Makers of transport pallets need a multi-head automatic screw fastening machine that replaces hand-held drivers. An operator lays boards and blocks loosely in place. The machine then fastens them without being watched, while a second pallet is loaded or taken away. It must do both stages of the job: boards onto single blocks, and the deck onto the finished runners.

Boards are 100 x 740 x 10 mm plywood and blocks are 100 x 100 x 77 mm plastic. The deck is 835 x 740 x 10 mm. Screws are 5 x 65 mm with a 10 mm head. Each end block takes four, on a 70 x 80 mm rectangle; the middle block takes two, on its diagonal.

The hall is dusty, unheated at night and runs two shifts. The machine is moved a few times in its life, without a crane.

The maker is a builder of special machines. At this volume it buys no dies or moulds, and its gantry mill reaches 2 m in one setting.

| Target | Limit |
|---|---|
| Volume | 20 a year |
| Screwing area at each of two work places | 1,100 x 1,100 mm |
| Pallet | up to 150 mm high, 100 kg |
| Seating torque | 6 N m at each screw |
| Change from one work place to the other | 4 s |
| Loading height | 850 to 1,050 mm |
| Space, with all travel, doors shut | 5.5 x 3.0 m, 2.8 m high |
| Mass | 2,500 kg |
| Supply | 400 V three-phase, 32 A IEC 60309 plug, 15 kW; air at 6 bar |
| Live parts behind opened doors | IP2X, IEC 60529 |

**Design reasoning**

**What one row of a pallet asks for**

A row has three blocks and ten screws: four, two and four. If all ten go in together, a row costs one stroke, so each block gets a head of its own. Each screw needs 6 N m and enough push to keep the bit in its recess; I take 250 N. An outer head then pushes with 1 kN and the middle one with 0.5 kN. The boards lie loose, so the work should stay still.

| Choice | Taken | Alternative, and why it loses |
|---|---|---|
| What moves | Gantry over two fixed tables | Shuttling tables: a loose board on plastic, at a friction of about 0.25, slides at 2.5 m/s², so the tables would have to start and stop more gently than a gantry can |
| Spindles | Ten, in groups of 4, 2 and 4 | One a head: three more strokes a row; 150 mm down and up at 200 mm/s adds 4.5 s |
| Beam | 100 x 400 x 6 mm | 100 x 200 x 6 mm: less than half the torsional stiffness, and rails about 150 mm apart instead of 350 |
| Screw supply | Feeders behind the beam | Feeders on the floor: ten hoses must follow 3,460 mm of gantry travel |

**A beam that is twisted more than bent**

The spindle groups stand 366 mm in front of the beam's centre. Full thrust of 2,475 N twists it with 906 N m. Shared by both ends over 800 mm, with a torsion constant of 3.4 x 10⁷ mm⁴, that moves the noses 0.05 mm. An outer head loads its two Y rails with a couple of 990 x 0.29 / 0.35 = 0.8 kN; one size 25 carriage is rated at 26.5 kN.

**Force on each axis**

| Axis | Need | What the drive gives |
|---|---|---|
| X | 700 kg (estimate) at 2.5 m/s²: 1,750 N | Two motors: 2 x 2.39 x 10 / 0.025 x 0.94 = 1,800 N steady, 5,400 N at peak, 785 mm/s |
| Y | 60 kg (estimate) at 5 m/s²: 300 N | 1.27 x 10 / 0.0225 x 0.94 = 530 N |
| Z | Hold the noses down against 990 N | 2.39 x 2π / 0.01 x 0.9 = 1,350 N |
| Feed | About 250 N a bit | Bore 50, rod 20, 6 bar: 990 N |
| Spindle | 6 N m | 1.91 x 4 x 0.9 = 6.9 N m |

X has a rack and pinion on each side, so the gantry can't skew on one drive. Z has a 20 x 10 ball screw and a brake. At full speed the gantry carries 700 x 0.785² / 2 = 216 J, and a runaway drive adds 5,400 N x 0.05 m = 270 J. The two shock absorbers at each end take 310 J apiece.

**Setting the noses first, then driving**

Two slides share each head's Z rails. The lower one sets the noses over the board. An air cylinder then draws the motor slide down 150 mm, and its pressure sets the thrust: 6 bar for four bits, 3 bar for two.

The ten screws never seat at the same instant, so each bit floats 10 mm on a spring of 250 to 380 N. Air and the slide's weight give about 300 N a bit on an outer head, so no bit reaches the end of its float. Rollers on a cross pin carry the torque through slots, which lets the bit slide while it turns.

Screws arrive through a branch at 15°. Two sprung jaws hold each screw; blowing at 1 bar pushes a 10 mm head with 8 N, against a holding force estimated at 20 N. The raised bit stands 13 mm above the fork, so a home switch must confirm it before a screw is blown.

**Four motors on a 70 x 80 pattern**

Four motors 60 mm square on one plate would stand only 10 mm apart one way and 20 mm the other, with little room for cooling air. So two stand on the lower plate, on one diagonal, and two on an upper plate 255 mm higher, with longer shafts. The middle head uses the lower tier alone.

**What 20 machines a year allow**

| Pieces | Material | Process, and what it asks |
|---|---|---|
| Frame, legs, beam | S235 | Sawn or laser-cut, welded, stress relieved; only seats, pads and joint faces are milled |
| Doors, hoods, covers | DC01, 1.5 and 2 mm | Laser and brake: plain folds |
| Tables, feeder shelf | 6063 profile, 40 x 80 | Sawn and drilled; key holes admit the screws |
| Head plates, slides, jigs | 6061 | Milled or laser-cut; edges tapped in jigs |
| Noses, jaws, shafts, sleeves | C45 | Milled or turned; hardened where screws or rollers bear |
| Hose guides, bump stops | Acetal | Milled |

The 3,900 mm X rails exceed one setting of the mill. Their seats come in lengths of 1,990 and 1,910 mm, which meet between two rail screws. Guides, racks, ball screws, servos, cylinders, feeders and chains are bought.

**Dust, cables and hoses**

Folded covers hide the X rails and racks, and the carriages are sealed. Cables follow one chain along the base, then a separate chain for each head along the beam, then an arch to the motor slide. The screw hoses slide through acetal guides and are laid in bends of 150 mm or more.

**Order of assembly, and service**

Frame, cabinet plates and doors come first, then X guides, saddles, legs, tables and beam. Each head is built outward from its back plate. Its slides are screwed up square, then reamed and dowelled, so each cheek stays with its saddle. Feeders, cables and leg covers follow. Feeder hoods lift off to the rear. To change a bit, the fitter lets it drop, swings the shaft aside on its joint and draws the bit up.

Four castors of 6 kN would leave little over the 20 kN weight, and on an uneven floor two on a diagonal may carry it all, 2,500 x 9.81 / 2 = 12.3 kN each at the mass limit. So the machine has none. To move it, the gantry is set in the middle, and four loose machine skates of 20 kN, which are still to go on the parts list, are packed to 100 mm and go under the corner plates, which stand 105 mm high. All feet are then wound up 18 mm, which leaves them 13 mm off the floor.

**Check against the brief**

| Target | Verdict |
|---|---|
| 20 a year | Met: no dies or moulds |
| 1,100 x 1,100 mm | Met: 1,181 x 1,280 mm at the front, the smaller of the two, without the last 55 mm of travel, which lie beyond the limit sensor |
| 150 mm high | Met: with the noses raised, the feeder shelf is the lowest part that passes over the pallets; it clears the table by 178 mm and the nests' floor by 158 mm |
| 100 kg | Met: cross rails span 420 mm at most; the pallet and an outer head's push at mid-span give (981 + 1,200) x 420 / 4 = 229 N m, about 20 MPa on 11,500 mm³, and 6063-T6 yields at 170 MPa |
| 6 N m | Met: 6.9 N m |
| Change in 4 s | Met on the estimated mass between the farthest pallet rows, 2.5 m apart: 2.5 / 0.785 + 0.785 / 2.5 = 3.5 s. Lifting the noses first, 56 mm at 400 mm/s, adds about 0.2 s. The whole travel of 3.46 m takes 4.7 s |
| Loading height | Met: 940 mm at the rear, 960 mm in the front nests; the top boards and the deck are laid at 1,037 mm |
| 5.5 x 3.0 m | Rigid parts met: 4.7 x 2.3 m. Hoses bow to under 5.0 x 2.75 m with the heads in mid-travel; their slack at the ends is to be tested. Whether the light curtains' posts stand within 3.0 m is to be checked once the stopping time is measured |
| 2.8 m high | Met: under 2.52 m with the heads raised |
| 2,500 kg | About 2,000 kg by estimate; to be weighed |
| 400 V, 32 A plug, 15 kW | Met in steady running: 11 kW of servos and about 1.2 kW for the rest; the short peak as ten screws seat is to be tested |
| Air at 6 bar | To be tested: the outer heads use all of it, so losses in valves and regulators lower their thrust |
| IP2X | Met: vents in the screens are 11 mm wide, against a test finger of 12 mm, and the main switch and mains inlet, which have no screen, have terminal covers |
| Second pallet loaded during work | Missed: a hand through either light curtain stops work at both tables |
| Both stages of the job | Missed for the deck: in a runner turned over, the first screws stand 55 mm deep from below and the deck's 45 mm from above, on the same rectangle. An end block is 77 mm high, so they collide. The buyer has yet to say whether the deck's rectangle may be shifted or its screws shortened |
| Dust, cold nights, two shifts | Open: the cabinet needs filters at its fans and a heater against dew. The life of bit springs, guides and hoses has to be worked out from the strokes a shift |

Weak spots. I accept the first; the others must be changed or settled before release:

- In work, the middle of a spindle group stops 184 mm short of the front table's outer edge.
- Each feeder blows one hose at a time, so an outer head waits for four screws. Whether a short move between rows covers that is to be tested.
- The lower journal of each ball screw is a push fit in its bearing and can creep as the screw warms. The bearing must sit tight on the journal and slide in a deeper bore in the screw foot.
- Light curtains and the console stand on the floor and plug in; like their anchors, they aren't in the model yet. Without the curtains the loading sides are unguarded, so each curtain's plug closes the loop of its posts' stop buttons, which has a relay input of its own: while either curtain is unplugged, the safety relay holds the drives and the air off. The curtains' posts are bolted to the floor, with anchors that come with the machine, at a distance worked out from the measured stopping time.
- A hand through either curtain stops work at both tables, so a second pallet can't be loaded while the first is fastened. The relay must learn from switches of its own when the gantry is clear of a table, and only then let that one be loaded. The model doesn't have these switches. Where they trip has to be worked out from the stopping time and from the feeder shelf: with the heads over the first front row, it still hangs 143 mm over the rear table, about 390 mm from the pallet there.

design.py (build123d, millimetres) builds the pieces and their assembly, and ends with product, the parts list, where each made piece names the folder of its shop programs. Its other words: bodies: what moves as one, the first standing still; joins: how the copies of a body hold; joints: a tree, each at 0 in the pose drawn; stops: copies that meet at the end of a range; loops: pins that close a linkage; couples: gears, screws, belts and cables; followers: pushed along until they touch; springs: their two ends; cables: drawn only; order: each copy with the way it comes from, and how far; show: about six seconds of the product at work; carries: the load of its use; yearly: how many are made in a year; spec: the ratings, loads, sizes and flows of such a product; drives: what moves each axis; tools: tool points with their payload; tolerances: datums, sizes and fits that matter, by piece. Part 1 of 6:

FILE: design.py
"""Three-head gantry screw fastening machine for pallets.

Machine axes: X along the base toward the fan end, Y along the beam, Z up. TURN sets the whole on the floor.
"""

import math
from collections import defaultdict
from contextlib import contextmanager

from build123d import *


UP, FORE, FAR = Vector(0, 0, 1), Vector(1, 0, 0), Vector(0, 1, 0)
DOWN, AFT, NEAR = -UP, -FORE, -FAR
TURN, HALF_TURN = Rot(0, 0, -90), Rot(0, 0, 180)
BOTH = (-1, 1)
STAND, HANG = (Align.CENTER, Align.CENTER, Align.MIN), (Align.CENTER, Align.CENTER, Align.MAX)

# Metric screws
PITCH = {3: 0.5, 4: 0.7, 5: 0.8, 6: 1, 8: 1.25, 10: 1.5, 16: 2}
CLEARANCE = {3: 3.4, 4: 4.5, 5: 5.5, 6: 6.6, 8: 9, 10: 11}
SLOT_PLAY = 2  # a slot is this much longer than a clearance hole
COUNTERBORE = {4: 8, 5: 10, 6: 11, 8: 14}
CAP_HEAD = {3: (5.5, 2.5), 4: (7, 3), 5: (8.5, 4), 6: (10, 5), 8: (13, 6), 10: (16, 8)}  # head, key
BUTTON_HEAD = {4: (7.6, 2.2, 2.5), 5: (9.5, 2.75, 3), 6: (10.5, 3.3, 4)}  # head, height, key
CLINCH = {4: (5.4, 7.9, 2), 6: (8.7, 11, 4)}  # clinch nut: shank, body, height
END_WASHERS = {5: (20, 2), 6: (28, 3)}  # on a shaft's end: outside, thickness

# Base
BASE_L, BASE_W, DECK_Z, DECK_T = 4000, 1860, 550, 10
TUBE, TUBE_WALL, TUBE_R = 50, 3, 5
RAIL_WALL, RAIL_R = 5, 6  # the long rails are tapped
FRAME_Z = 115
SILL_Z, LINTEL_Z = FRAME_Z + TUBE, DECK_Z - DECK_T - TUBE
OPENING_H, OPENING_Z = LINTEL_Z - SILL_Z, (LINTEL_Z + SILL_Z) / 2
END_X, SIDE_Y = (BASE_L - TUBE) / 2, (BASE_W - TUBE) / 2
BAYS = 8
BAY = 2 * END_X / BAYS
POSTS_X = [BAY * k - END_X for k in range(1, BAYS)]
FEET_X = POSTS_X[1::2]
FLOOR_T = 2.5
FLOOR_Z = SILL_Z + FLOOR_T
FOOT_PLATE_T, STUD_HOLE = 10, 17
WELD_NUT_HOLE = 32  # in the tube over a foot plate; it clears the nut and the fillet weld round it
SHEET, PANEL_T = 1.5, 2
DOOR_GAP, DOOR_SWING = 3, 111
DOOR_L, DOOR_H, DOOR_DEPTH, DOOR_PIVOT = BAY - TUBE - 7, OPENING_H - 2 * DOOR_GAP, 22, 11
DOORS = [(BAY * (k + 0.5) - END_X, 1 if k % 2 else -1) for k in range(BAYS)]  # middle, side of the hinge
PIVOT_X, PULL_X, CATCH_X = DOOR_L / 2 - DOOR_PIVOT, 66 - DOOR_L / 2, 50 - DOOR_L / 2
PIVOT_SHOULDERS = {"Lower": 5, "Upper": 6}  # the lower pivot locates the door; the upper one takes up the frame's tolerance
PULL_W, PULL_H = 39, 102
CATCH_HOLES = [(-15, 8), (15, 8)]
SCREEN_L, SCREEN_Y, SCREEN_FLANGE, SCREEN_HOLES = BAY - TUBE - 4, 23, 260, [(-100, 9), (100, 9)]  # behind the doors of the electrics' half
SCREEN_VENT, SCREEN_VENT_PITCH = (11, 40), (PIVOT_X / 5, 220)  # no finger passes, IEC 60529 IP2X
BULKHEAD_TOP, CABLE_WAY, AIR_WAY = LINTEL_Z + 30, (-595, 400), (640, 220)  # it parts the electrics from the air
STITCH, STITCH_PITCH = (12, 3), 110  # notches for the welds round the deck
END_OPENING = SIDE_Y - TUBE
PANEL_W, PANEL_H = END_OPENING - 5, OPENING_H - 5
LEDGE_W, LEDGE_T = 25, 5
PANEL_SCREWS = (-410, 0, 410)
PANEL_HOLES = [(x, s * (OPENING_H - LEDGE_W) / 2) for x in PANEL_SCREWS for s in BOTH]
FAN, FAN_T, FAN_BORE, FAN_PITCH = 92, 25, 88, 82.5
FAN_HOLES = [(x * FAN_PITCH / 2, y * FAN_PITCH / 2) for x in BOTH for y in BOTH]
GUARD_WIRE = 1.6
STOP_AT, SWITCH_AT, INLET_AT, SOCKET_AT = (-150, 70), (150, 70), (150, -80), (-150, -80)  # on the rear panels
INLET_HOLES = [(x, y) for x in (-30, 30) for y in (-30, 30)]
CURTAIN_SOCKETS = [(SOCKET_AT[0] - 80 * k, SOCKET_AT[1]) for k in (1, 2)]

# Electrics and air in the cabinet
PLATE_X, PLATE_Y, PLATE_L, PLATE_H = 1250, 350, 920, 260
CONTROL_X, CONTROL_L = 1050, 1400
PLATE_FEET, CONTROL_FEET = ([(s * x, -22) for x in places for s in BOTH] for places in ((130, 400), (200, 620)))
DRIVES_X = [50 * k - 425 for k in range(18)]
DRIVE_Z, DRIVE_DEPTH, DRIVES_A_BRANCH = 132, 178, 3
DRIVE_PLUGS = {"supply": (-51, 30), "motor": (0, 44), "bus": (43, 26), "STO": (66, 12)}  # middle, height
DRIVE_HOLES = (-80, 80)
DIN_X, DIN_Z, DIN_L = -85, 140, 1200
DIN_HOLES = (-590, 590)
DIN_MODULES = {  # places on the rail; width, height, depth, terminals in a row
    "Controller": ([485], (180, 100, 80, 8)),
    "Safety relay": ([320], (135, 100, 115, 12)),
    "Fuse module": ([210], (70, 100, 110, 6)),
    "Power supply": ([125], (85, 125, 125, 4)),
    "Drive breaker": ([45 - 56 * k for k in range(len(DRIVES_X) // DRIVES_A_BRANCH)], (54, 85, 75, 3)),
    "Contactor": ([-340, -290], (45, 85, 90, 4)),
    "Breaker": ([-395], (54, 85, 75, 3)),
    "Terminal row": ([-500], (150, 60, 50, 12)),
}
BOARD_X, BOARD_L, BOARD_W, BOARD_T, BOARD_STAND, BOARD_STAND_D = 610, 100, 72, 1.6, 10, 4.2
BRAKE_TERMINALS_Y, BRAKE_SUPPLY_X, BRAKE_INPUTS_X, BRAKE_OUTPUTS_X = 30, -30, 15, (-26, 0, 26)
BOARD_HOLES = [(x, y) for x in (-45, 45) for y in (-31, 31)]
RESISTORS, RESISTOR_HOLES = [(1200, 150), (1550, 150)], (-100, 100)
PLATE_EARTH_AT = (300, 25)
TANK_AT, AIR_MAIN_D = (-1500, 450), 16
TANK_FEET = [(x, y) for x in (-130, 130) for y in (-105, 105)]

# X axis
X_RAIL_Y, X_RAIL_L, X_SEAT_W, X_SEAT_H = 766, 3900, 40, 21
WAY_STOCK = 4  # milled off the seats of rails and racks after welding; beside a rail it stays as its datum shoulder
X_SEAT_JOINT = 40  # between two of the rail's screws; the seats are laid in two lengths, one for each reach of the gantry mill
X_RACK_Y, X_RACK_L, X_RACK, X_RACK_SEAT, X_RACK_SEAT_W = 848, 3820, 20, 21, 16  # module 2; its teeth end before the absorber posts
X_PINION_Y, X_PINION_R = 883, 25
X_RACK_SCREWS = [250 * k - 1875 for k in range(16)]
X_COVER_Y, X_COVER_H, X_COVER_L, X_SLOT = (836, 916), 61, 1990, 23
X_COVER_SCREWS = [1900 - 600 * k for k in range(4)]
X_COVER_END_T, X_COVER_TAB = 3, 12
FENCE_FOOT, FENCE_FOOT_L, FENCE_SCREWS = 41, 1820, (-885, -295, 295, 885)
HOOD_Y, HOOD_H, HOOD_L, HOOD_FOOT = (730, 802), 113, 1965, 22
HOOD_SCREWS = (-900, -300, 300, 900)
HOOD_SCREW_Y = HOOD_Y[0] - 13
SKIRT_T, SKIRT_H = 4, 61
END_BLOCK_T, END_BLOCK_HOLES, END_BLOCK_GRIP, X_BUFFER_Z = 30, (-22, 22), 81, 77
X_RANGE = (-115, 3345)
ABSORBER_M, ABSORBER_L, ABSORBER_STROKE, ABSORBER_REACH = 33, 108, 52, 81  # in the racks' channels
ABSORBER_POST, ABSORBER_POST_X, ABSORBER_Z, RING_NUT = (15, 48, 55), 1915, 27, (40, 6.5)
GUIDES = {  # profile rail: width, height, waist, pitch, screw, counterbore depth; block: top, gap, width, length, steel length, hole grid, thread, its depth
    30: ((28, 26, 20.5, 80, 8, 12), (45, 6, 60, 97.4, 70, (40, 40), 8, 10)),
    25: ((23, 22, 16.6, 60, 6, 9), (40, 5.5, 48, 84, 58, (35, 35), 6, 8)),
    20: ((20, 17.5, 14.6, 60, 5, 8.5), (30, 4.6, 44, 77.5, 50.5, (36, 32), 5, 6)),
}

# Cable chains of X and Y
CHAIN_W, CHAIN_H, CHAIN_PITCH, CHAIN_HOLES, CHAIN_FOOT = 125, 70, 90, (-35, 35), 40
Y_CHAIN_W, Y_CHAIN_HOLES = 70, (-15, 15)
X_CHAIN_Y, X_CHAIN_END, X_CHAIN_L = 640, 1690, 3675
X_BEND_X, X_BEND_R, X_BEND_TAIL = -1900, 110, 60
CHAIN_BOX_L, CHAIN_BOX_W, CHAIN_BOX_H = 195, 130, 76.5
LOOM_DROP_X, LOOM_HOLE = 1800, (60, 110, 10)

# Tables
PROFILE_W, PROFILE_H, SLOT, LIP, SLOT_DEPTH, CORE = 80, 40, 8.2, 4.5, 12.2, 6.8  # slot 8 system
CORES = (-20, 20)
KEY_HOLE, CAP_T = 13.5, 4
TABLE_Z, TABLE_L, TABLE_W = 900, 1400, 1560
TABLE_TOP = TABLE_Z + PROFILE_H
SIDE_RAIL_Y = (TABLE_W - PROFILE_W) / 2
INNER_L, END_RAIL_L = TABLE_L - 2 * PROFILE_W, TABLE_W - 2 * PROFILE_W
INNER_Y = (-420, 0, 420)
TABLES = {  # middle, posts from the middle, cross rails
    "Front": (1485, (-545, -138, 367), (840, 1063, 1180, 1297, 2145)),
    "Rear": (-585, (-475, -65, 350), (-1245, -1160, -835, -510, -425)),
}
POST_FOOT = (80, 90, 12)
POST_FOOT_HOLES = [(-30, -33), (30, 33)]
TABLE_POST_L = TABLE_Z - PROFILE_H - DECK_Z - POST_FOOT[2]
TABLE_POSTS = [(x + dx, y) for x, posts, _ in TABLES.values() for y in INNER_Y for dx in posts]

# Jigs and pallets
BOARD, PALLET_BLOCK = (100, 740, 10), (100, 100, 77)
BLOCK_Y = (BOARD[1] - PALLET_BLOCK[1]) / 2
FRONT_CROSSES, REAR_CROSSES = (TABLES[name][2] for name in ("Front", "Rear"))
FRONT_ROWS, REAR_ROWS, PALLET_Y = FRONT_CROSSES[1:4], (sum(REAR_CROSSES[:2]) / 2, REAR_CROSSES[2], sum(REAR_CROSSES[3:]) / 2), -60
JIG_PLAY, JIG_LEAD = 1.5, 2
JIG_W, JIG_L = BOARD[0] + JIG_PLAY, BOARD[1] + JIG_PLAY
NEST, NEST_FLOOR, NEST_POCKET_Y, NEST_HOLES = (115, 190, 25), 20, -25, [(-20, -55), (20, 60)]
END_STOP, END_STOP_HOLES = (JIG_W, 48, 88), (-35, 35)
END_STOP_Y = NEST_POCKET_Y + (JIG_W + END_STOP[1]) / 2
CORNER_STOP, CORNER_STOP_HOLES = (JIG_W, 25, 105), [s * (REAR_ROWS[0] - REAR_CROSSES[0] - CORES[1]) for s in BOTH]
JIG_CHEEK_T, JIG_CHEEK_RISE, JIG_CHEEK_SCREWS = 6, 5, [(CORNER_STOP[1] / 2, z) for z in (14, 74)]  # from a stop's face and the cheek's lower edge
STOP_CHEEK, CORNER_CHEEK = (20, END_STOP[2]), (85, CORNER_STOP[2] - JIG_CHEEK_RISE)  # reach along the work, height
ROW_FORK, ROW_FORK_REACH = (125, CORNER_STOP[1], 10), 20
TIE_PLATE, TIE_Y, TIE_HOLES = (80, 360, 10), 580, (-140, 140)
TIE_PLATES_X = (1940, -90)
BUMP_STOP, BUMP_STOP_X, BUMP_STOP_HOLES = (90, 48, 22), 55, [(24, -13), (24, 13)]
SLOT_GRIP, END_STOP_GRIP, CORNER_STOP_GRIP, BUMP_STOP_GRIP = 9, 64, 69, 15  # what is left under a screw's head

# Gantry; x and z of the legs count from the middle of the saddle's top
GANTRY_X, SADDLE_T = -1615, 25
SADDLE_L, SADDLE_Y = 440, (735, 965)
SADDLE_Z = DECK_Z + X_SEAT_H + GUIDES[30][1][0] + SADDLE_T
X_BLOCKS = (-165, 165)
X_FLANGE, X_FLANGE_HOLES = 100, [(x, y) for x in (-43, 43) for y in (-43, 43)]
LEG_Y, LEG_W, LEG_PLATE_T = 820, 150, 12
LEG_OUTLINE = [(-220, 2), (217, 2), (175, 475), (110, 1052), (-97, 1052), (-97, 396), (-406, 396)]
LEG_INSIDE = LEG_Y + LEG_PLATE_T
RIB_W, RIB_T, RIB_H, RIBS_X = LEG_W - LEG_PLATE_T - SHEET, 10, 1025, (-85, 70)
RIB_SCREWS = (35, 250, 900)
RIB_WINDOW_Z = 320
LEG_FOOT_T, LEG_FOOT_HOLES, LEG_FOOT_DOWELS = 15, [(x, y) for x in (-185, -115, 100, 158) for y in (28, 105)], [(-150, 60), (130, 60)]
STATION, STATION_RISE, STATION_HOLES, STATION_ENTRY = (68, 27, 53), 10, [(-27, -20), (27, -20)], 8
NEAR_STATION_AT, FAR_STATION_AT = (-150, 640), (-25, 640)  # on the near leg's plate and the far leg's cover
PILLARS, PILLAR_D, CHAIN_BRACKET_T = [(190, 60), (172, 265), (145, 570)], 14, 8
LIMIT_SENSOR_AT, LIMIT_SENSOR_HOLES = (-150, 942), (-20, 20)
LIMIT_FLAG, LIMIT_FLAG_Y, LIMIT_LEAD = (60, 10, 30), 924, 55  # a flag is sensed this far before the buffer; braking takes 50
RACK_GUARD_X, RACK_GUARD_T, RACK_GUARD_SCREWS = 52.5, 40, (-12.5, 12.5)
ABSORBER_X = GANTRY_X + X_RANGE[1] + RACK_GUARD_X + RACK_GUARD_T / 2 - ABSORBER_STROKE + 2  # its button; 2 of the stroke are left at the buffer
X_OIL_AT, Y_OIL_AT, OIL_D = (-102, 876), (-80, 33), 4  # where oil lines pass the saddles and the Y brackets
BEAM_X, BEAM_Z, BEAM_D, BEAM_H, BEAM_WALL, BEAM_R, BEAM_END_T = -1655, 1490, 100, 400, 6, 9, 15
BEAM_PAD = (90, 380, 5)
BEAM_L = 2 * (LEG_Y - BEAM_PAD[2] - BEAM_END_T)
BEAM_FACE, BEAM_BACK, BEAM_TOP = BEAM_X + BEAM_D / 2, BEAM_X - BEAM_D / 2, BEAM_Z + BEAM_H / 2
BEAM_BOLTS, BEAM_DOWELS = [(x, z) for x in (-22, 22) for z in (-150, 0, 150)], [(0, -75), (0, 75)]
Y_RAILS_Z, Y_RAIL_L, Y_PAD = (BEAM_Z - 175, BEAM_Z + 175), 1590, (30, 11)
Y_BUFFER_AT, Y_BUFFER_D, Y_BUFFER_L, HEAD_BUFFER_L = (70, Y_RAILS_Z[1] - SADDLE_Z), 30, 25, 50
Y_RACK_X, Y_RACK, Y_RACK_SEAT, Y_PINION_R = -1644, 17, (20, 11), 22.5  # module 1.5
Y_RACK_SCREWS = [190 * k - 760 for k in range(9)]
LOOM_X, LOOM_RISER_Y, LOOM_CROSS_Z = -1760, 850, 1640
TRAY_X, TRAY_ARM, TRAY_ARMS_Y, TRAY_SCREWS = -1806, (230, 30, 25), (-700, 0, 700), (-74, 74)
Y_CHAIN_END, Y_CHAIN_L, Y_CHAIN_LANES = -760, 1660, (-74, 0, 74)  # each head has its own chain
Y_CHAIN_Z = BEAM_TOP + TRAY_ARM[2] + PANEL_T
DUCT_Z, DUCT_L, DUCT_SCREWS = 1620, 1500, (-720, -360, 360, 720)
ISLAND_AT, ISLAND_HOLES, IO_AT, IO_HOLES = (220, 1480), (-135, 135), (-80, 1480), (-90, 90)
OILER_AT, OILER_HOLES, BEAM_EARTH_AT = (-360, 1480), (-50, 50), (50, 1540)

# Shelf and feeders
SHELF_Z, SHELF_L, SHELF_RAILS_X, SHELF_LINK_L, SHELF_LINK_Y = 1118, 1932, (-2340, -2020), 240, 926
SHELF_ARM, SHELF_ARM_WALL, SHELF_ARM_R, SHELF_ARM_L, SHELF_LINK_HOLES, GUSSET_X = 80, 8, 10, 355, (-70, 70), -335
SHELF_LINKS_X = [x + (PROFILE_W + SHELF_LINK_L) / 2 for x in SHELF_RAILS_X]
FEEDER_X, FEEDERS_Y, FEEDER_PLATE_T = -2032, (-440, 0, 440), 10
FEEDER_Z = SHELF_Z + PROFILE_H + FEEDER_PLATE_T
FEEDER_HOOD, FEEDER_HOOD_H, FEEDER_OPEN_H = 440, 434, 182
MIDDLE_SPAN, OUTER_SPAN = (-220, 220), (-500, 210)  # a plate's and a hood's edges, from the bowl
FEEDER_SLOTS_X, FEEDER_BOLT_Y = [x + dx for x, dx in zip(SHELF_RAILS_X, CORES)], 180
FEEDER_BOLTS = [(x - FEEDER_X, s * FEEDER_BOLT_Y) for x in FEEDER_SLOTS_X for s in BOTH]
HANGER_Y, HANGER_T, HANGER_FOOT = 225, 6, (30, 110, 10)  # between the hoods
LINK_BOLTS = [(x - FEEDER_X, FEEDERS_Y[2] - SHELF_LINK_Y + CORES[1]) for x in SHELF_LINKS_X]
FEEDER_HOOD_SCREWS, GRIP_AT = [(-234, y) for y in (-170, 0, 170)], (-50, 343)
HANDLES_X, HANDLE_HOLES, HANDLE_D, HANDLE_H = (-175, 60), (-60, 60), 10, 40
BOWL_HOLES, CHUTE_Y, TRACK_Y, ESCAPEMENT_Y, ESCAPEMENT_HOLES = (-80, 80), -182, -320, -462, (-32, 32)
OUTLETS, OUTLET_Y, OUTLET_Z = (-30, -10, 10, 30), -40, 165
MIDDLE_OUTLETS = OUTLETS[1:3]

# Heads; x counts from the back of the back plate, y from its middle, z from the floor
HEAD_X, HEADS_Y = BEAM_FACE + Y_PAD[1] + GUIDES[25][1][0], (-400, 0, 400)
Y_RANGES, Z_RANGE, FEED, FLOAT, JAW_SWING = ((-280, 520), (-400, 400), (-520, 280)), (-150, 50), 150, 10, 5.5
BACK_T, BACK_W, BACK_Z, BACK_H = 20, 230, 1135, 800
Z_RAIL_Y, Z_RAIL_L, Z_RAIL_Z = 62, 660, 1470
SLIDE_X = BACK_T + GUIDES[20][1][0]
SLIDE = (50, 236, 60)
SCREW_X = SLIDE_X + SLIDE[0] / 2
SLIDE_END_HOLES, SLIDE_DOWELS = [(-15, 20), (0, 0), (15, -20)], [(-15, -20), (15, 20)]
LEAD, NUT_D, NUT_HOLES = 10, 36, [(x * 16.6, y * 16.6) for x in BOTH for y in BOTH]  # ball nut 20 x 10, M6 on 47
HEAD_PLATE_T, HEAD_PLATE_X, EDGE_SCREWS = 15, (115, 370), (135, 215, 295)
NOSE_PLATE_Z, MOTOR_PLATE_Z, UPPER_PLATE_Z = 1275, 1765, 2020
CHEEK_T, SLIDE_RISE = 12, 70
NOSE_SLIDE_Z, MOTOR_SLIDE_Z = NOSE_PLATE_Z + SLIDE_RISE, MOTOR_PLATE_Z + HEAD_PLATE_T - SLIDE_RISE
Z_STOP_D, Z_STOP_Y, STOP_PIN_D, STOP_PIN_L = 22, 100, 16, 52
Z_OVERRUN = 8  # the lower buffers give this much before the saddle meets the capped pins
Z_STOP_Z = NOSE_SLIDE_Z + Z_RANGE[0] - Z_OVERRUN - (SLIDE[2] + Z_STOP_D) / 2
STOP_BLOCK, STOP_BLOCK_SCREWS, STOP_BLOCK_GRIP, Z_BUFFER, Z_BUFFERS_Y = (28, 74, 30), (-27, 27), 14, (20, 25), (-12, 12)  # two buffers at each end of the travel
STOP_BLOCK_Z = NOSE_SLIDE_Z + Z_RANGE[1] + Z_BUFFER[1] + STOP_BLOCK[2]
NOSE_BLOCK_PITCH, SADDLE_EAR_W = 80, 48  # the nose slide has two carriages on each rail
SCREW_FOOT_Z, SCREW_FOOT_T, SCREW_FOOT_HOLES = 1137, 18, (-26, 26)
FOOT_BUFFERS = [(BACK_T + STOP_BLOCK[0] / 2 - SCREW_X, y, SCREW_FOOT_T) for y in Z_BUFFERS_Y]  # behind the ball screw
TOP_Z, TOP_SCREWS = BACK_Z + BACK_H, (-75, -30, 30, 75)
HOUSING_Z, HOUSING, HOUSING_H = TOP_Z + HEAD_PLATE_T, 80, 105
HOUSING_HOLES = [(x, y) for x in (-28, 28) for y in (-28, 28)]
THRUST_W, THRUST_SHIM = 18, (26, 32, 0.5)  # shimmed at assembly until the outer rings stand 0.02 to 0.05 proud of the housing
SERVO_HOLES = [(x * 31.8, y * 31.8) for x in BOTH for y in BOTH]  # 80 mm servo: M5 on 90, pilot 70
GEAR_L, GEAR_HOLES = 80, [(26, 0), (0, 26), (-26, 0), (0, -26)]  # 60 mm gearbox: M5 on 52, pilot 40
SPINDLE_MOTOR_L, Y_MOTOR_L, PLUG_Y = 155, 110, 42
Y_MOTOR_X, Y_BRACKET_Z, Y_BRACKET_W, Y_BRACKET_SCREWS, Y_GUARD_SCREWS = -57, 1728, 76, (-25, 25), (-74, -28)
GROUP_X = 265
SPINDLES = [(GROUP_X + x, y) for x, y in ((-35, 40), (35, -40), (-35, -40), (35, 40))]  # lower tier, then upper tier
CYLINDER_HOLES = [(x, y) for x in (-16, 16) for y in (-16, 16)]
CYLINDER_L, CYLINDER_D, CYLINDER_PORTS, DEPTH_SWITCH_Z, ROD_JOINT_H = 240, 58, (-30, -226), -64, 60
HOME_SWITCH_Z = -196  # it sees the piston when the bits are raised
ROD_SHOULDER = NOSE_PLATE_Z + HEAD_PLATE_T + ROD_JOINT_H - MOTOR_PLATE_Z
GUIDE_RODS, GUIDE_ROD_D, GUIDE_ROD_L = [(325, -100), (325, 100)], 12, 505
TIER_POSTS, TIER_POST_D = [(x, y) for x in (165, 355) for y in (-105, 105)], 16
TIER_POST_L = UPPER_PLATE_Z - MOTOR_PLATE_Z - HEAD_PLATE_T
SENSOR_BOX_X, SENSOR_BOX_HOLES, SENSOR_SOCKETS = 354, (-30, 30), (18, -6, -18, 6)  # a socket for each nose
TRUNK_HOLDER_AT, TRUNK_HOLDER_H, TRUNK_D = (365, 10), 30, 5
ROD_BUSH_RIM = 3
CHAIN_SHELF_Z, CHAIN_SHELF_T, CHAIN_CHEEK_Y, CHAIN_CHEEK_T = 2025, 12, 100, 10
CHAIN_CHEEK_LOW, CHAIN_CHEEK_HIGH = (32, 52), (-12, 15)
Y_BEND_END, Y_BEND_R = 75, 115
Y_BEND_TAILS = [travel[1] / 2 + CHAIN_FOOT for travel in Y_RANGES]  # a bend moves half as far as its head
ARCH_X, ARCH_Z, ARCH_EARS = -5, CHAIN_SHELF_Z + CHAIN_SHELF_T, (-63, 63)
WIDE_ARCH = [(0, 0, 0), (0, 113, 200), (-43, 315, 100), (373, 412, 85), (373, UPPER_PLATE_Z + HEAD_PLATE_T - ARCH_Z, 0)]  # x, z, radius
NARROW_ARCH = [(0, 0, 0), (0, 315, 110), (355, 315, 110), (355, MOTOR_PLATE_Z + HEAD_PLATE_T - ARCH_Z, 0)]  # its top is level
HEAD_CHAINS = {  # line, width, height, pitch; the three pins that it bends at
    "Wide": (WIDE_ARCH, 105, 40, 45, (4, 16, 19)),
    "Narrow": (NARROW_ARCH, 78, 32, 36, (5, 16, 26)),
}
CHAIN_LENGTHS, LINK_T = ("foot", "rise", "arch", "drop"), 3
WIDE_DROP_X, NARROW_DROP_X = ARCH_X + WIDE_ARCH[-1][0], ARCH_X + NARROW_ARCH[-1][0]
HOSE_ARM_X, HOSE_ARM, HOSE_ARM_SCREWS, HOSE_GUIDES_Y = -39, (34, 400, 15), (80, 102), (235, 375)
HOSE_D, HOSE_LANES, HOSE_GUIDE, HOSE_GUIDE_HOLES = 14, (-30, -10, 10, 30), (30, 120, 28), (-50, 50)
TWIN_GUIDE_H, TWIN_LANE_Y, TWIN_LANES_Z = 44, 121, (12, 32)  # the middle head's two hoses
HOSE_SWEEP = 450  # bends are as wide as their runs allow, 150 at least; a screw 5 x 76 with a head of 10 needs 130 in the bore of 11
GUIDE_BORES = [(-HOSE_GUIDES_Y[guide] - HOSE_LANES[lane], ARCH_Z + HOSE_ARM[2] + HOSE_GUIDE[2] / 2) for guide, lane in ((0, 3), (1, 1), (1, 2), (1, 3))]
TWIN_BORES = [(-TWIN_LANE_Y, ARCH_Z + z) for z in TWIN_LANES_Z]
OUTER_HOSES = [  # outlet, guide's bore, spindle; straight runs from the outlet, behind and before the guide, and to the union; corners behind and before the beam
    (3, GUIDE_BORES[0], 2, (360, 405, 200, 55), (-635, -210, 2005), [(190, -575, 1775)]),
    (2, GUIDE_BORES[1], 1, (410, 170, 170, 90), (-670, -110, 2015), [(365, -540, 1580)]),
    (1, GUIDE_BORES[2], 3, (350, 90, 180, 230), (-640, -360, 1870), [(205, -445, 1590), (460, -160, 1550)]),
    (0, GUIDE_BORES[3], 0, (335, 55, 250, 180), (-655, -375, 1880), [(190, -475, 1665), (445, -205, 1550), (470, 5, 1560)]),
]
MIDDLE_HOSES = [
    (1, TWIN_BORES[0], 1, (300, 315, 200, 145), (-1000, -45, 2210), [(470, -75, 1675)]),
    (2, TWIN_BORES[1], 0, (315, 315, 195, 165), (-1020, -40, 2240), [(480, -130, 1710), (370, -55, 1575)]),
]

# Spindle and nose; z of the nose counts from the underside of the nose plate
SHAFT_D, SHAFT_Z, SHAFT_PIN, JOINT_TOP, JOINT_L, JOINT_SOCKET = 14, 1570, 15, -17, 62, 18
SHAFT_SLIDE_D, SHAFT_SLIDE_L = SHAFT_D - 0.05, 52
SHORT_SHAFT_L = MOTOR_PLATE_Z + HEAD_PLATE_T + JOINT_TOP - JOINT_L + JOINT_SOCKET - SHAFT_Z
LONG_SHAFT_L = SHORT_SHAFT_L + UPPER_PLATE_Z - MOTOR_PLATE_Z
SLEEVE_Z, SLEEVE_D, SLEEVE_L, SLEEVE_FLOOR, SLEEVE_GUIDE_L = 1460, 24, 150, 20, 55
DRIVE_PIN, ROLLER_D, ROLLER_W, GREASE_BAND = (4, 22), 10, 3.8, (27, 30)
BIT_HEX, BIT_SOCKET, BIT_D, BIT_L = 6.35, 6.45, 6, 210  # 1/4 inch hexagon and its socket, ISO 1173
BIT_SPRING = dict(wire=2.5, outer=13, active_coils=26, free_length=109, fitted_length=SHAFT_Z - SLEEVE_Z - SLEEVE_FLOOR)  # 250 to 380 N on the bit
NOSE_W, NOSE_L, NOSE_BORE, CROTCH, NOSE_HOLES = 32, 110, 11.5, 38, [(-8, -15), (8, -15)]
BRANCH_ANGLE, BRANCH_Z, BRANCH_L, BRANCH_SOCKET, FEED_BORE, FEED_TUBE_L = 15, -75, 75, 15, 11, 80  # the fork passes a screw 80 long
TUBE_END, UNION_D, UNION_L, UNION_SOCKET, RING_AT = BRANCH_L - BRANCH_SOCKET + FEED_TUBE_L, 20, 70, 15, 155
UNION_END = TUBE_END - UNION_SOCKET + UNION_L
JAW_W, JAW_SLOT_X, JAW_PIVOT, JAW_SPRING_Z, JAW_TIP_Z, JAW_THROAT = 17, 8, (13, -100), -85, -160, 6.4
JAW_SEAT_Z, JAW_GAP, JAW_RAMP, JAW_FLANK = -135, 0.1, 30, 45
JAW_SPRING = dict(wire=1, outer=7, active_coils=4, free_length=13, fitted_length=10)  # the jaws hold 20 N against 8 N of feed air

# Main switch
ISOLATOR_A = 64  # front plate, square
ISOLATOR_PLATE = 6  # front plate thickness
ISOLATOR_E = 48  # fixing holes apart, both ways
ISOLATOR_SCREW = 4  # fixing screw
ISOLATOR_SCREW_L = 12  # fixing screw's length, for panels up to 3 mm
ISOLATOR_CENTRE = 12  # panel hole for the shaft
ISOLATOR_PANEL = 2  # panel thickness that it is drawn for
ISOLATOR_B = 58  # switch body, square
ISOLATOR_BASE = 22  # depth of the indexing part behind the panel
ISOLATOR_STAGE = 12.8  # depth of one contact stage
ISOLATOR_STAGES = 2  # stages, two contacts each
ISOLATOR_GRIP = 44  # knob's grip length
ISOLATOR_KNOB_D = 38  # knob's disc
ISOLATOR_KNOB_H = 26  # knob height above the plate
ISOLATOR_ANGLES = [0, 60]  # knob angles of the positions, clockwise from the top
ISOLATOR_HOLES = [(x * ISOLATOR_E / 2, y * ISOLATOR_E / 2) for x in BOTH for y in BOTH]

# Earth lugs
LUG_HOLE = 6.4  # hole in the ring
LUG_B = 12  # ring's outer diameter
LUG_T = 1.1  # ring thickness
LUG_F = 12  # from the stud's axis to the sleeve
LUG_H = 14  # sleeve length
LUG_BARREL = 6.7  # barrel's outer diameter; its bore is BARREL - 2 T
LUG_BARRELL = 8  # barrel length
LUG_SLEEVE = 7.9  # sleeve diameter before crimping
LUG_WASHER = 0.7  # lock washer under the ring


# ---------------------------------------------------------------- features

HOLES = []  # the hole table of the piece in hand


def at_z(points, z):
    return [(x, y, z) for x, y in points]


def about(centres, pattern):
    return [(u + du, v + dv) for u, v in centres for du, dv in pattern]


def aim(point, way):
    """The place at a point whose -z runs along way."""
    return Plane(Vector(point), z_dir=-Vector(way)).location


def block(x0, x1, y0, y1, z0, z1, mode=Mode.ADD):
    with Locations(((x0 + x1) / 2, (y0 + y1) / 2, (z0 + z1) / 2)):
        Box(abs(x1 - x0), abs(y1 - y0), abs(z1 - z0), mode=mode)


def disc(d, z0, z1, mode=Mode.ADD, at=(0, 0)):
    with Locations((*at, (z0 + z1) / 2)):
        Cylinder(d / 2, abs(z1 - z0), mode=mode)


def pegs(points, way, d, length, mode=Mode.ADD):
    with Locations(*[aim(p, way) for p in points]):
        Cylinder(d / 2, length, align=HANG, mode=mode)


def hexagon(flats, z0, z1, mode=Mode.ADD):
    with BuildSketch(Plane.XY.offset(z0)) as section:
        RegularPolygon(flats / 2, 6, major_radius=False)
    extrude(section.sketch, amount=z1 - z0, mode=mode)


def shape(corners):
    """A face through corners (x, y) or (x, y, radius)."""
    with BuildSketch() as face:
        Polygon(*[c[:2] for c in corners], align=None)
        for x, y, radius in (c for c in corners if len(c) > 2):
            fillet(face.vertices().sort_by_distance((x, y, 0))[0], radius)
    return face.sketch


def prism(plane, corners, depth, mode=Mode.ADD):
    extrude(plane * shape(corners), amount=depth, dir=plane.z_dir, mode=mode)


def oblong(x0, x1, y0, y1, r):
    return [(x0, y0, r), (x1, y0, r), (x1, y1, r), (x0, y1, r)]


def octagon(side, corner):
    a, b = side / 2, side / 2 - corner
    return [(a, -b), (a, b), (b, a), (-b, a), (-a, b), (-a, -b), (-b, -a), (b, -a)]


def lathe(corners, mode=Mode.ADD):
    """A body of revolution about z through corners (r, z)."""
    revolve((Plane.XZ * shape(corners)).faces(), Axis.Z, mode=mode)


def holes(points, way, d, depth, kind="drill", **more):
    pegs(points, way, d, depth, Mode.SUBTRACT)
    HOLES.extend(dict(kind=kind, at=Vector(p), way=Vector(way), d=d, depth=depth, **more) for p in points)


def lead_in(points, way, d, mouth):
    with Locations(*[aim(p, way) for p in points]):
        Cone(d / 2, mouth / 2, (mouth - d) / 2, align=HANG, mode=Mode.SUBTRACT)


def tapped(points, way, m, depth, pitch=None):
    holes(points, way, m, depth, "tap", pitch=pitch or PITCH[m])


def fitted(points, way, d, depth, lead=0.5):
    """Reamed or bored H7, with a lead-in."""
    holes(points, way, d, depth, "fit", mouth=d + 2 * lead)
    lead_in(points, way, d, d + 2 * lead)


def bolt_holes(points, way, m, depth, sink=0):
    holes(points, way, CLEARANCE[m], depth)
    if sink:
        holes(points, way, COUNTERBORE[m], sink, "flat")


def bolt_slots(points, m, depth):
    """A long row along x, cut downward: the first hole is round and places the piece, the others are slots."""
    bolt_holes(points[:1], DOWN, m, depth)
    with BuildSketch(*[Plane(p) for p in points[1:]]) as slots:
        SlotCenterToCenter(SLOT_PLAY, CLEARANCE[m])
    extrude(slots.sketch, amount=-depth, mode=Mode.SUBTRACT)


def sunk_holes(points, way, m, depth):
    """Countersunk for ISO 10642 on both faces, so that one plate serves left and right."""
    for mouths, inward in ((points, way), ([Vector(p) + way * depth for p in points], -way)):
        holes(mouths, inward, CLEARANCE[m], depth / 2, mouth=round(2.3 * m, 1))
        lead_in(mouths, inward, CLEARANCE[m], 2.3 * m)


def inset(corners, gaps):
    """An anticlockwise outline with each edge moved inward by its gap."""
    points, moved = [Vector(c) for c in corners], []
    ways = [(b - a).normalized() for a, b in zip(points, points[1:] + points[:1])]
    for k, p in enumerate(points):
        q = p + (ways[k] * gaps[k - 1] - ways[k - 1] * gaps[k]) / ways[k - 1].cross(ways[k]).Z
        moved.append((q.X, q.Y))
    return moved


def tray(corners, depths, t, short=None):
    """Sheet on z = 0 with a flange of each depth folded up from each edge; inside radius t. short: {edge: left off its end}."""
    base = inset(corners, [2 * t if depth else 0 for depth in depths])
    prism(Plane.XY, base, t)
    for k, depth in enumerate(depths):
        if depth:
            a, b = Vector(base[k]), Vector(base[(k + 1) % len(base)])
            way, cut = (b - a).normalized(), (short or {}).get(k, t / 2)
            with BuildSketch(Plane(b - way * cut, way.cross(UP), -way)) as section:
                with BuildLine():
                    RadiusArc((0, 0), (2 * t, 2 * t), -2 * t)
                    Polyline((2 * t, 2 * t), (2 * t, depth), (t, depth), (t, 2 * t))
                    RadiusArc((t, 2 * t), (0, t), t)
                    Line((0, t), (0, 0))
                make_face()
            extrude(section.sketch, amount=(b - a).length - cut - t / 2, dir=-way)


def folded(plane, line, t, length):
    """Sheet of one section, given by its middle line with square bends; inside radius t."""
    points = [Vector(p) for p in line]
    normals = [UP.cross((b - a).normalized()) for a, b in zip(points, points[1:])]
    sides = []
    for s in BOTH:
        side = [tuple(points[0] + normals[0] * s * t / 2)[:2]]
        for p, n, m in zip(points[1:], normals, normals[1:]):
            side.append((*tuple(p + (n + m) * s * t / 2)[:2], t if n.cross(m).Z * s > 0 else 2 * t))
        sides.append(side + [tuple(points[-1] + normals[-1] * s * t / 2)[:2]])
    prism(plane, sides[0] + sides[1][::-1], length)


def box_tube(plane, length, w=TUBE, h=TUBE, wall=TUBE_WALL, r=TUBE_R):
    with BuildSketch(plane) as section:
        RectangleRounded(w, h, r)
        RectangleRounded(w - 2 * wall, h - 2 * wall, r - wall, mode=Mode.SUBTRACT)
    extrude(section.sketch, amount=length / 2, both=True)


def swept(points, radii):
    """A line through points with rounded corners, as (corner's number, point, direction) at its ends and where each arc starts and ends."""
    ways = [(b - a).normalized() for a, b in zip(points, points[1:])]
    reach = [0, *[r * math.tan(math.radians(u.get_angle(v)) / 2) for r, u, v in zip(radii[1:], ways, ways[1:])], 0]
    room = [min(1, (b - a).length / max(s + t, 1e-9)) for a, b, s, t in zip(points, points[1:], reach, reach[1:])]
    marks = [(0, points[0], ways[0])]
    for k in range(1, len(points) - 1):
        t = reach[k] * min(room[k - 1], room[k])
        marks += [(k, points[k] - ways[k - 1] * t, ways[k - 1]), (k, points[k] + ways[k] * t, ways[k])]
    marks.append((len(points) - 1, points[-1], ways[-1]))
    return [m for m, after in zip(marks, marks[1:]) if (after[1] - m[1]).length > 1] + marks[-1:]


def chain_line(corners):
    marks = swept([Vector(c[:2]) for c in corners], [c[2] for c in corners])
    return Wire([Edge.make_line(a, b) if (u - v).length < 1e-6 else Edge.make_tangent_arc(a, u, b) for (_, a, u), (_, b, v) in zip(marks, marks[1:])])


def chain(plane, corners, width, height, pitch, wall, bar, cover=0.3, open_at=()):
    """Cable chain along corners (u, v, radius): side plates, pivot bosses and cross bars. The inner bars are left out where the cables rise, about u in open_at."""
    path = chain_line(corners)
    count = 2 * round(path.length / pitch)
    stations = [(path @ (k / count), UP.cross(path % (k / count))) for k in range(count + 1)]
    band = [tuple(p + n * s * (height / 2 - 2))[:2] for s in BOTH for p, n in stations[::-s]]
    pivots = [p for p, _ in stations[2:-1:2]]
    for s in BOTH:
        side = plane.offset(s * (width / 2 - wall - 1))
        prism(side, band, s * wall)
        with BuildSketch(side) as bosses:
            with Locations(*pivots):
                Circle(height / 2)
                Circle(height / 6, mode=Mode.SUBTRACT)
        extrude(bosses.sketch, amount=s * (wall + 1))
    with BuildSketch(plane) as bars:
        for p, n in stations[1::2]:
            for s in BOTH:
                if s < 0 or all(abs(p.X - u) > pitch for u in open_at):
                    with Locations(p + n * s * (height / 2 - 2.5 - bar / 2)):
                        Rectangle(bar, pitch * cover, rotation=math.degrees(math.atan2(n.Y, n.X)))
    extrude(bars.sketch, amount=width / 2 - wall, both=True)


# ---------------------------------------------------------------- fasteners


def shank(m, length):
    tip = min(0.12 * m, 0.6)
    return [(0, -length), (m / 2 - tip, -length), (m / 2, tip - length)]


def make_cap_screw(m, length):
    head, key = CAP_HEAD[m]
    with BuildPart() as screw:
        lathe([*shank(m, length), (m / 2, 0), (head / 2, 0), (head / 2, 0.9 * m), (0.45 * head, m), (0, m)])
        hexagon(key, 0.45 * m, m, Mode.SUBTRACT)
    return screw.part


def make_button_screw(m, length):
    head, height, key = BUTTON_HEAD[m]
    with BuildPart() as screw:
        lathe([*shank(m, length), (m / 2, 0), (head / 2, 0), (0.45 * head, 0.4 * height), (0.24 * head, height), (0, height)])
        hexagon(key, 0.4 * height, height, Mode.SUBTRACT)
    return screw.part


def make_sunk_screw(m, length):
    with BuildPart() as screw:
        lathe([*shank(m, length), (m / 2, -0.62 * m), (1.12 * m, 0), (0, 0)])
        hexagon(0.625 * m, -0.44 * m, 0, Mode.SUBTRACT)
    return screw.part


def make_set_screw(m, length):
    with BuildPart() as screw:
        lathe([*shank(m, length), (m / 2, 0), (0, 0)])
        hexagon(m / 2, -2, 0, Mode.SUBTRACT)
    return screw.part


def make_nut(m, flats, height):
    with BuildPart() as nut:
        hexagon(flats, 0, height)
        disc(m, 0, height, Mode.SUBTRACT)
    return nut.part


def make_ring(bore, outside, height):
    with BuildPart() as ring:
        disc(outside, 0, height)
        disc(bore, 0, height, Mode.SUBTRACT)
    return ring.part


def make_dowel(d, length):
    with BuildPart() as pin:
        disc(d, 0, length)
        chamfer(pin.edges().filter_by(GeomType.CIRCLE), d / 10)
    return pin.part


def make_spring_pin(d, length):
    with BuildPart() as pin:  # as it sits in its hole; free, it is 0.3 thicker
        disc(d, -length / 2, length / 2)
        disc(0.6 * d, -length / 2, length / 2, Mode.SUBTRACT)
    return pin.part


def make_clinch_nut(m):
    spigot, body, height = CLINCH[m]
    with BuildPart() as nut:
        lathe([(m / 2, -0.9), (spigot / 2, -0.9), (spigot / 2, 0), (body / 2, 0), (body / 2, height), (m / 2, height)])
    return nut.part


def make_lock_nut():
    with BuildPart() as nut:  # its nose bears on the inner ring only
        hexagon(22, 1, 8)
        disc(20, 0, 1)
        disc(15, 0, 8, Mode.SUBTRACT)
    return nut.part


def make_earth_stud():
    with BuildPart() as stud:  # ISO 13918 PT
        lathe([(0, 0), (3.75, 0), (3.75, 1), (2.7, 1), (2.7, 2), (3, 2), (3, 15.4), (2.4, 16), (0, 16)])
    return stud.part


def make_lug_terminal():
    with BuildPart() as terminal:
        with BuildSketch():
            Circle(LUG_B / 2)
            with Locations((LUG_F / 2 - 0.1, 0)):
                Rectangle(LUG_F - 0.2, 0.85 * LUG_BARREL)  # the neck, which runs into the barrel
            Circle(LUG_HOLE / 2, mode=Mode.SUBTRACT)
        extrude(amount=LUG_T)
        with BuildSketch(Plane.YZ.offset(LUG_F - 0.8)):
            with Locations((0, LUG_BARREL / 2)):
                Circle(LUG_BARREL / 2)
                Circle(LUG_BARREL / 2 - LUG_T, mode=Mode.SUBTRACT)
        extrude(amount=LUG_BARRELL)
    return terminal.part


def make_lug_sleeve():
    with BuildPart() as sleeve:
        with BuildSketch(Plane.YZ.offset(LUG_F)):
            with Locations((0, LUG_BARREL / 2)):
                Circle(LUG_SLEEVE / 2)
                Circle(LUG_BARREL / 2 + 0.03, mode=Mode.SUBTRACT)
        extrude(amount=LUG_H)
        fillet(sleeve.edges().filter_by(GeomType.CIRCLE).group_by(Axis.X)[-1].sort_by(SortBy.RADIUS)[-1], 0.2)
    return sleeve.part


def make_standoff(m, flats, height, stud):
    with BuildPart() as standoff:
        hexagon(flats, 0, height)
        disc(m, -stud, 0)
        disc(m, height - 2 * m, height, Mode.SUBTRACT)
    return standoff.part


def make_slot_nut():
    with BuildPart() as nut:
        half = [(4.35, -6.4), (6.75, -4), (6.75, 0), (3.9, 0), (3.9, 1.2)]
        prism(Plane.YZ.offset(-11), half + [(-y, z) for y, z in half[::-1]], 22)
        disc(8, -7, 2, Mode.SUBTRACT)
    return nut.part


def make_door_pivot(shoulder):
    with BuildPart() as screw:
        lathe([*shank(5, shoulder + 6), (2.5, -shoulder), (3, -shoulder), (3, 0), (5, 0), (5, 4.5), (0, 4.5)])
        hexagon(3, 2, 4.5, Mode.SUBTRACT)
    return screw.part


# ---------------------------------------------------------------- bought fittings


def make_foot_stud():
    with BuildPart() as stud:
        disc(20, 10, 31)
        hexagon(24, 31, 39)
        disc(16, 39, 139)
    return stud.part


def make_foot_pad():
    with BuildPart() as pad:
        lathe([(0, 0), (41, 0, 3), (41, 17, 5), (18, 30), (10, 30), (10, 10), (0, 10)])
    return pad.part


def make_door_pull():
    w, h = PULL_W / 2 - 0.1, PULL_H / 2 - 0.1
    with BuildPart() as pull:
        prism(Plane.XY, oblong(-w - 3, w + 3, -h - 4, h + 4, 2), -2)
        block(-w, w, -h, h, 0, 16)
        for s in BOTH:
            block(-w - 3, w + 3, s * (h - 5), s * (h + 2), -3.5, -2)
            prism(Plane.XZ.offset(-20), [(s * w, SHEET), (s * (w + 0.6), SHEET), (s * w, SHEET + 5)], 40)  # barbs
        prism(Plane.XY.offset(-4), oblong(1.5 - w, w - 1.5, 6 - h, h - 6, 3), 18.5, Mode.SUBTRACT)
        block(-w, 12 - w, -h, h, -2, 0.5)  # the lip that the fingers hook behind
    return pull.part


def make_door_catch():
    with BuildPart() as catch:
        block(-21, 21, 1, 15, 0, 3)
        block(-10, 10, 1, 15, 3, 20)
        block(-10, 10, SHEET - TUBE / 2, 1, 9, 20)
        bolt_holes(at_z(CATCH_HOLES, 3), DOWN, 3, 3)
    return catch.part


def make_fan_frame():
    with BuildPart() as frame:
        with BuildSketch(Plane.XY, Plane.XY.offset(FAN_T - 4)):
            RectangleRounded(FAN, FAN, 4)
        extrude(amount=4)
        disc(FAN - 0.4, 0, FAN_T)
        disc(FAN_BORE, 0, FAN_T, Mode.SUBTRACT)
        disc(48, FAN_T - 3, FAN_T)
        with Locations((0, 0, FAN_T - 1.5)), PolarLocations(34, 3):
            Box(22, 5, 3)
        holes(at_z(FAN_HOLES, 0), UP, 4.3, FAN_T)
    return frame.part


def make_fan_rotor():
    with BuildPart() as rotor:
        lathe([(0, 1), (22, 1, 3), (22, FAN_T - 3), (0, FAN_T - 3)])
        with Locations((0, 0, 11.5)), PolarLocations(29, 5):
            Box(24, 28, 1.2, rotation=(35, 0, 0))
    return rotor.part

def make_fan_guard():
    with BuildPart() as guard:
        with BuildSketch():
            for angle in (45, -45):
                Rectangle(FAN_PITCH * math.sqrt(2), GUARD_WIRE * 1.5, rotation=angle)
            with Locations(*FAN_HOLES):
                Circle(4.2)
                Circle(2.25, mode=Mode.SUBTRACT)
        extrude(amount=-GUARD_WIRE)
        with BuildSketch(Plane.XY.offset(-GUARD_WIRE)):
            for r in (45, 38, 31, 24, 17):
                Circle(r)
                Circle(r - GUARD_WIRE, mode=Mode.SUBTRACT)
            Circle(10)
        extrude(amount=-GUARD_WIRE)
    return guard.part


def make_buffer(d, length, m):
    with BuildPart() as buffer:
        lathe([*shank(m, 10), (m / 2, 0), (d / 2, 0), (d / 2, length, 3), (0, length)])
    return buffer.part


def make_absorber_body():
    """Along z, from its button's face at z = 0."""
    front = ABSORBER_REACH
    with BuildPart() as body:
        disc(ABSORBER_M, front, front + ABSORBER_L)
        chamfer(body.edges().filter_by(GeomType.CIRCLE), 1)
        disc(10.06, front, front + 15, Mode.SUBTRACT)
        disc(20, front + 15, front + 25 + ABSORBER_STROKE, Mode.SUBTRACT)
    return body.part


def make_absorber_rod():
    with BuildPart() as rod:
        lathe([(0, 0), (12.5, 0, 2), (12.5, 15), (5, 15), (5, ABSORBER_REACH + 15), (0, ABSORBER_REACH + 15)])
        disc(19.94, ABSORBER_REACH + 15, ABSORBER_REACH + 25)
    return rod.part


def make_hood_handle():
    half, r = HANDLE_HOLES[1], HANDLE_D / 2
    with BuildPart() as handle:
        with BuildLine(Plane.YZ) as bow:
            FilletPolyline((-half, 0), (-half, HANDLE_H - r), (half, HANDLE_H - r), (half, 0), radius=3 * r)
        with BuildSketch(Plane((0, -half, 0))) as section:
            Circle(r)
        sweep(section.sketch, bow.line)
        tapped([(0, y, 0) for y in HANDLE_HOLES], UP, 5, 12)
    return handle.part


def make_stop_cap():
    r, top = STOP_PIN_D / 2 - 0.25, STOP_PIN_L + 3
    with BuildPart() as cap:  # stretched 3 % over its pin
        lathe([(r, 17), (Z_STOP_D / 2, 17), (Z_STOP_D / 2, top, 2), (0, top), (0, STOP_PIN_L), (r, STOP_PIN_L)])
    return cap.part


def make_end_cap():
    with BuildPart() as cap:
        prism(Plane.YZ, oblong(-PROFILE_W / 2, PROFILE_W / 2, -PROFILE_H / 2, PROFILE_H / 2, 3), CAP_T)
        pegs([(0, y, 0) for y in CORES], AFT, CORE + 0.08, 10)  # the pegs' crush ribs are left off
    return cap.part


def make_strip(length):
    """Slot cover along x; it lies on the profile's face at z = 0 and its barbs catch under the lips."""
    half = [(6, 0.6), (6, 0), (4, 0), (4, -LIP), (4.85, -LIP), (4.85, -LIP - 1.5), (3.8, -LIP - 4), (3, -LIP - 4), (3, -0.4)]
    with BuildPart() as strip:
        prism(Plane.YZ.offset(-length / 2), half + [(-y, z) for y, z in half[::-1]], length)
    return strip.part


# ---------------------------------------------------------------- bought guides and drives


def rail_holes(size, length):
    pitch = GUIDES[size][0][3]
    count = int((length - 20) // pitch) + 1
    return [pitch * (k - (count - 1) / 2) for k in range(count)]


def block_holes(size):
    along, across = GUIDES[size][1][5]
    return [(x * along / 2, y * across / 2) for x in BOTH for y in BOTH]


def rail_section(size, play=0):
    width, h, waist = GUIDES[size][0][:3]
    w, n = width / 2 + play, waist / 2 + play
    half = [(w, 0), (w, 0.45 * h), (n, 0.58 * h), (n, 0.68 * h), (w, 0.8 * h), (w, h + play)]
    return half + [(-y, z) for y, z in half[::-1]]


def make_guide_rail(size, length):
    _, height, _, _, m, sink = GUIDES[size][0]
    with BuildPart() as rail:
        prism(Plane.YZ.offset(-length / 2), rail_section(size), length)
        bolt_holes([(x, 0, height) for x in rail_holes(size, length)], DOWN, m, height, sink)
    return rail.part


def make_guide_block(size):
    top, gap, width, length, steel, _, m, depth = GUIDES[size][1]
    with BuildPart() as carriage:
        block(-steel / 2, steel / 2, -width / 2, width / 2, gap, top)
        block(-length / 2, length / 2, 1 - width / 2, width / 2 - 1, gap, top - 2)  # end caps and wipers
        prism(Plane.YZ.offset(-length / 2), rail_section(size, 0.05), length, Mode.SUBTRACT)
        tapped(at_z(block_holes(size), top), DOWN, m, depth)
    return carriage.part


def make_x_rack():
    with BuildPart() as rack:  # drawn to its pitch line
        block(-X_RACK_L / 2, X_RACK_L / 2, -8, X_PINION_Y - X_PINION_R - X_RACK_Y - 0.1, 0, X_RACK)
        bolt_holes([(x, 0, X_RACK) for x in X_RACK_SCREWS], DOWN, 6, X_RACK, 7)
        tapped([(s * x, 0, X_RACK) for x in X_COVER_SCREWS for s in BOTH], DOWN, 5, 10)
    return rack.part


def make_y_rack():
    with BuildPart() as rack:  # drawn to its pitch line
        block(-7, HEAD_X + Y_MOTOR_X - Y_PINION_R - Y_RACK_X - 0.1, -Y_RAIL_L / 2, Y_RAIL_L / 2, 0, Y_RACK)
        bolt_holes([(0, y, Y_RACK) for y in Y_RACK_SCREWS], DOWN, 5, Y_RACK, 6)
    return rack.part


def keyed(d, key, z0, z1, mode=Mode.ADD):
    """A shaft with its DIN 6885 key toward +x, or the bore that takes it."""
    disc(d, z0, z1, mode)
    block(0, d / 2 + 2, -key / 2, key / 2, z0, z1, mode)


def make_pinion(radius, face, hub, bore, key):
    with BuildPart() as pinion:  # drawn to its pitch circle
        disc(2 * radius, 0, face)
        disc(bore + 16, face, face + hub)
        keyed(bore, key, 0, face + hub, Mode.SUBTRACT)
        tapped([(bore / 2 + 8, 0, face + 5)], AFT, 5, 6)
    return pinion.part


def make_x_gearbox():
    with BuildPart() as case:
        prism(Plane.XY, oblong(-X_FLANGE / 2, X_FLANGE / 2, -X_FLANGE / 2, X_FLANGE / 2, 6), 10)
        disc(59.96, -22, 0)
        disc(80, 10, 85)
        prism(Plane.XY.offset(85), octagon(80, 6), 25)
        disc(25.06, -22, 110, Mode.SUBTRACT)
        disc(60, 20, 70, Mode.SUBTRACT)
        bolt_holes(at_z(X_FLANGE_HOLES, 10), DOWN, 6, 10)
    return case.part


def make_x_output():
    with BuildPart() as shaft:
        keyed(20, 6, -68, -39)
        disc(20, -39, -22)
        disc(25, -22, 200)
        disc(59, 20.05, 69.95)  # planet carrier
        tapped([(0, 0, -68)], UP, 6, 16)  # DIN 332 DR
    return shaft.part


def make_small_gearbox():
    with BuildPart() as case:
        disc(39.96, -3, 0)
        lathe([(0, 0), (30, 0), (30, 20), (29, 21), (30, 22), (30, GEAR_L - 18), (0, GEAR_L - 18)])
        prism(Plane.XY.offset(GEAR_L - 18), octagon(60.6, 5), 18)
        disc(17.06, -3, GEAR_L, Mode.SUBTRACT)
        disc(42, 15, 50, Mode.SUBTRACT)
        tapped(at_z(GEAR_HOLES, 0), UP, 5, 12)
    return case.part


def make_small_output():
    with BuildPart() as shaft:
        keyed(14, 5, -35, -10)
        disc(14, -10, -4)
        disc(17, -4, GEAR_L + 60)
        disc(41, 15.05, 49.95)  # planet carrier
        tapped([(0, 0, -35)], UP, 5, 12.5)  # DIN 332 DR
    return shaft.part


def make_servo(side, length, shaft):
    """Servo motor with its encoder cap, and the socket of its hybrid cable toward +y."""
    with BuildPart() as motor:
        prism(Plane.XY, octagon(side, 4), 10)
        prism(Plane.XY.offset(10), octagon(side - 1, 10), length - 42)
        prism(Plane.XY.offset(length - 32), octagon(side, 7), 32)
        block(-10, 10, side / 2, side / 2 + 20, length - 30, length - 6)
        disc(shaft + 0.06, 0, length - 40, Mode.SUBTRACT)
    return motor.part


def make_z_motor():
    with BuildPart() as motor:
        disc(69.96, -3, 0)
        prism(Plane.XY, octagon(80, 3), 10)
        prism(Plane.XY.offset(10), octagon(80, 24), 125)
        block(-10, 10, 40, 66, 90, 125)
        disc(19.06, -3, 15, Mode.SUBTRACT)
        disc(42, 15, 100, Mode.SUBTRACT)
        bolt_holes(at_z(SERVO_HOLES, 10), DOWN, 5, 10)
    return motor.part


def make_z_brake():
    with BuildPart() as cap:
        prism(Plane.XY.offset(135), octagon(82, 12), 28)
        chamfer(cap.edges().group_by(Axis.Z)[-1], 2)
    return cap.part


def make_z_rotor():
    with BuildPart() as rotor:
        disc(19, -35, 16)
        disc(41, 15.05, 99.95)
    return rotor.part


def make_ball_screw():
    """It hangs from its shoulder at z = 0."""
    foot = SCREW_FOOT_Z + SCREW_FOOT_T - HOUSING_Z + 1  # room to grow over the foot bearing
    with BuildPart() as screw:
        lathe([(0, foot - 12), (7, foot - 12), (7.5, foot - 11.5), (7.5, foot), (10, foot), (10, 0), (7.5, 0), (7.5, 32), (6, 32), (6, 54.5), (5.5, 55), (0, 55)])
    return screw.part


def make_ball_nut():
    with BuildPart() as nut:
        disc(58, 0, 10)
        block(-22, 22, -30, 30, 0, 10, Mode.INTERSECT)
        disc(NUT_D - 0.03, -45, 0)
        chamfer(nut.edges().sort_by(Axis.Z)[0], 1)
        disc(20.06, -45, 10, Mode.SUBTRACT)
        bolt_holes(at_z(NUT_HOLES, 10), DOWN, 6, 10)
    return nut.part


def make_coupling():
    with BuildPart() as coupling:
        lathe([(6, 0), (20, 0), (20, 19), (18, 19), (18, 36), (20, 36), (20, 55), (9.5, 55), (9.5, 33), (6, 33)])
        pegs([(13, -20, z) for z in (9, 46)], FAR, 8, 12, Mode.SUBTRACT)  # sockets of its clamp screws
    return coupling.part


def make_feed_cylinder():
    """It hangs from its rear face at z = 0; the ports face +x."""
    r = CYLINDER_D / 2
    with BuildPart() as body:
        lathe([(0, 0), (r, 0), (r, -45), (r - 2, -47), (r - 2, 30 - CYLINDER_L), (r, 28 - CYLINDER_L), (r, -CYLINDER_L), (0, -CYLINDER_L)])
        disc(50, -65 - FEED, -45, Mode.SUBTRACT)
        disc(20.06, -CYLINDER_L, -45, Mode.SUBTRACT)
        tapped(at_z(CYLINDER_HOLES, 0), DOWN, 8, 16)
        tapped([(r, 0, z) for z in CYLINDER_PORTS], AFT, 13.16, 10, 1.337)  # G1/4
    return body.part


def make_piston_rod():
    with BuildPart() as rod:
        disc(49.94, -65 - FEED, -45 - FEED)
        disc(20, ROD_SHOULDER, -65 - FEED)
        disc(18, ROD_SHOULDER - 28, ROD_SHOULDER)
    return rod.part


def make_rod_joint():
    with BuildPart() as joint:
        lathe([(0, -24), (9, -24), (9, 0), (20, 0), (20, 32), (12, 38), (0, 38)])
        hexagon(27, 36, ROD_JOINT_H)
        disc(18, ROD_JOINT_H - 30, ROD_JOINT_H, Mode.SUBTRACT)
    return joint.part


def make_air_fitting():
    with BuildPart() as fitting:
        disc(13.16, -8, 0)
        hexagon(17, 0, 8)
        disc(14, 8, 20)
        disc(6, -8, 20, Mode.SUBTRACT)
    return fitting.part


def make_bush(bore, outside, length, flange, rim):
    """Flanged sintered bush; the flange seats on z = 0."""
    with BuildPart() as bush:
        lathe([(bore / 2, rim - length), (outside / 2 - 0.4, rim - length), (outside / 2, rim - length + 0.8), (outside / 2, 0), (flange / 2, 0), (flange / 2, rim), (bore / 2, rim)])
    return bush.part
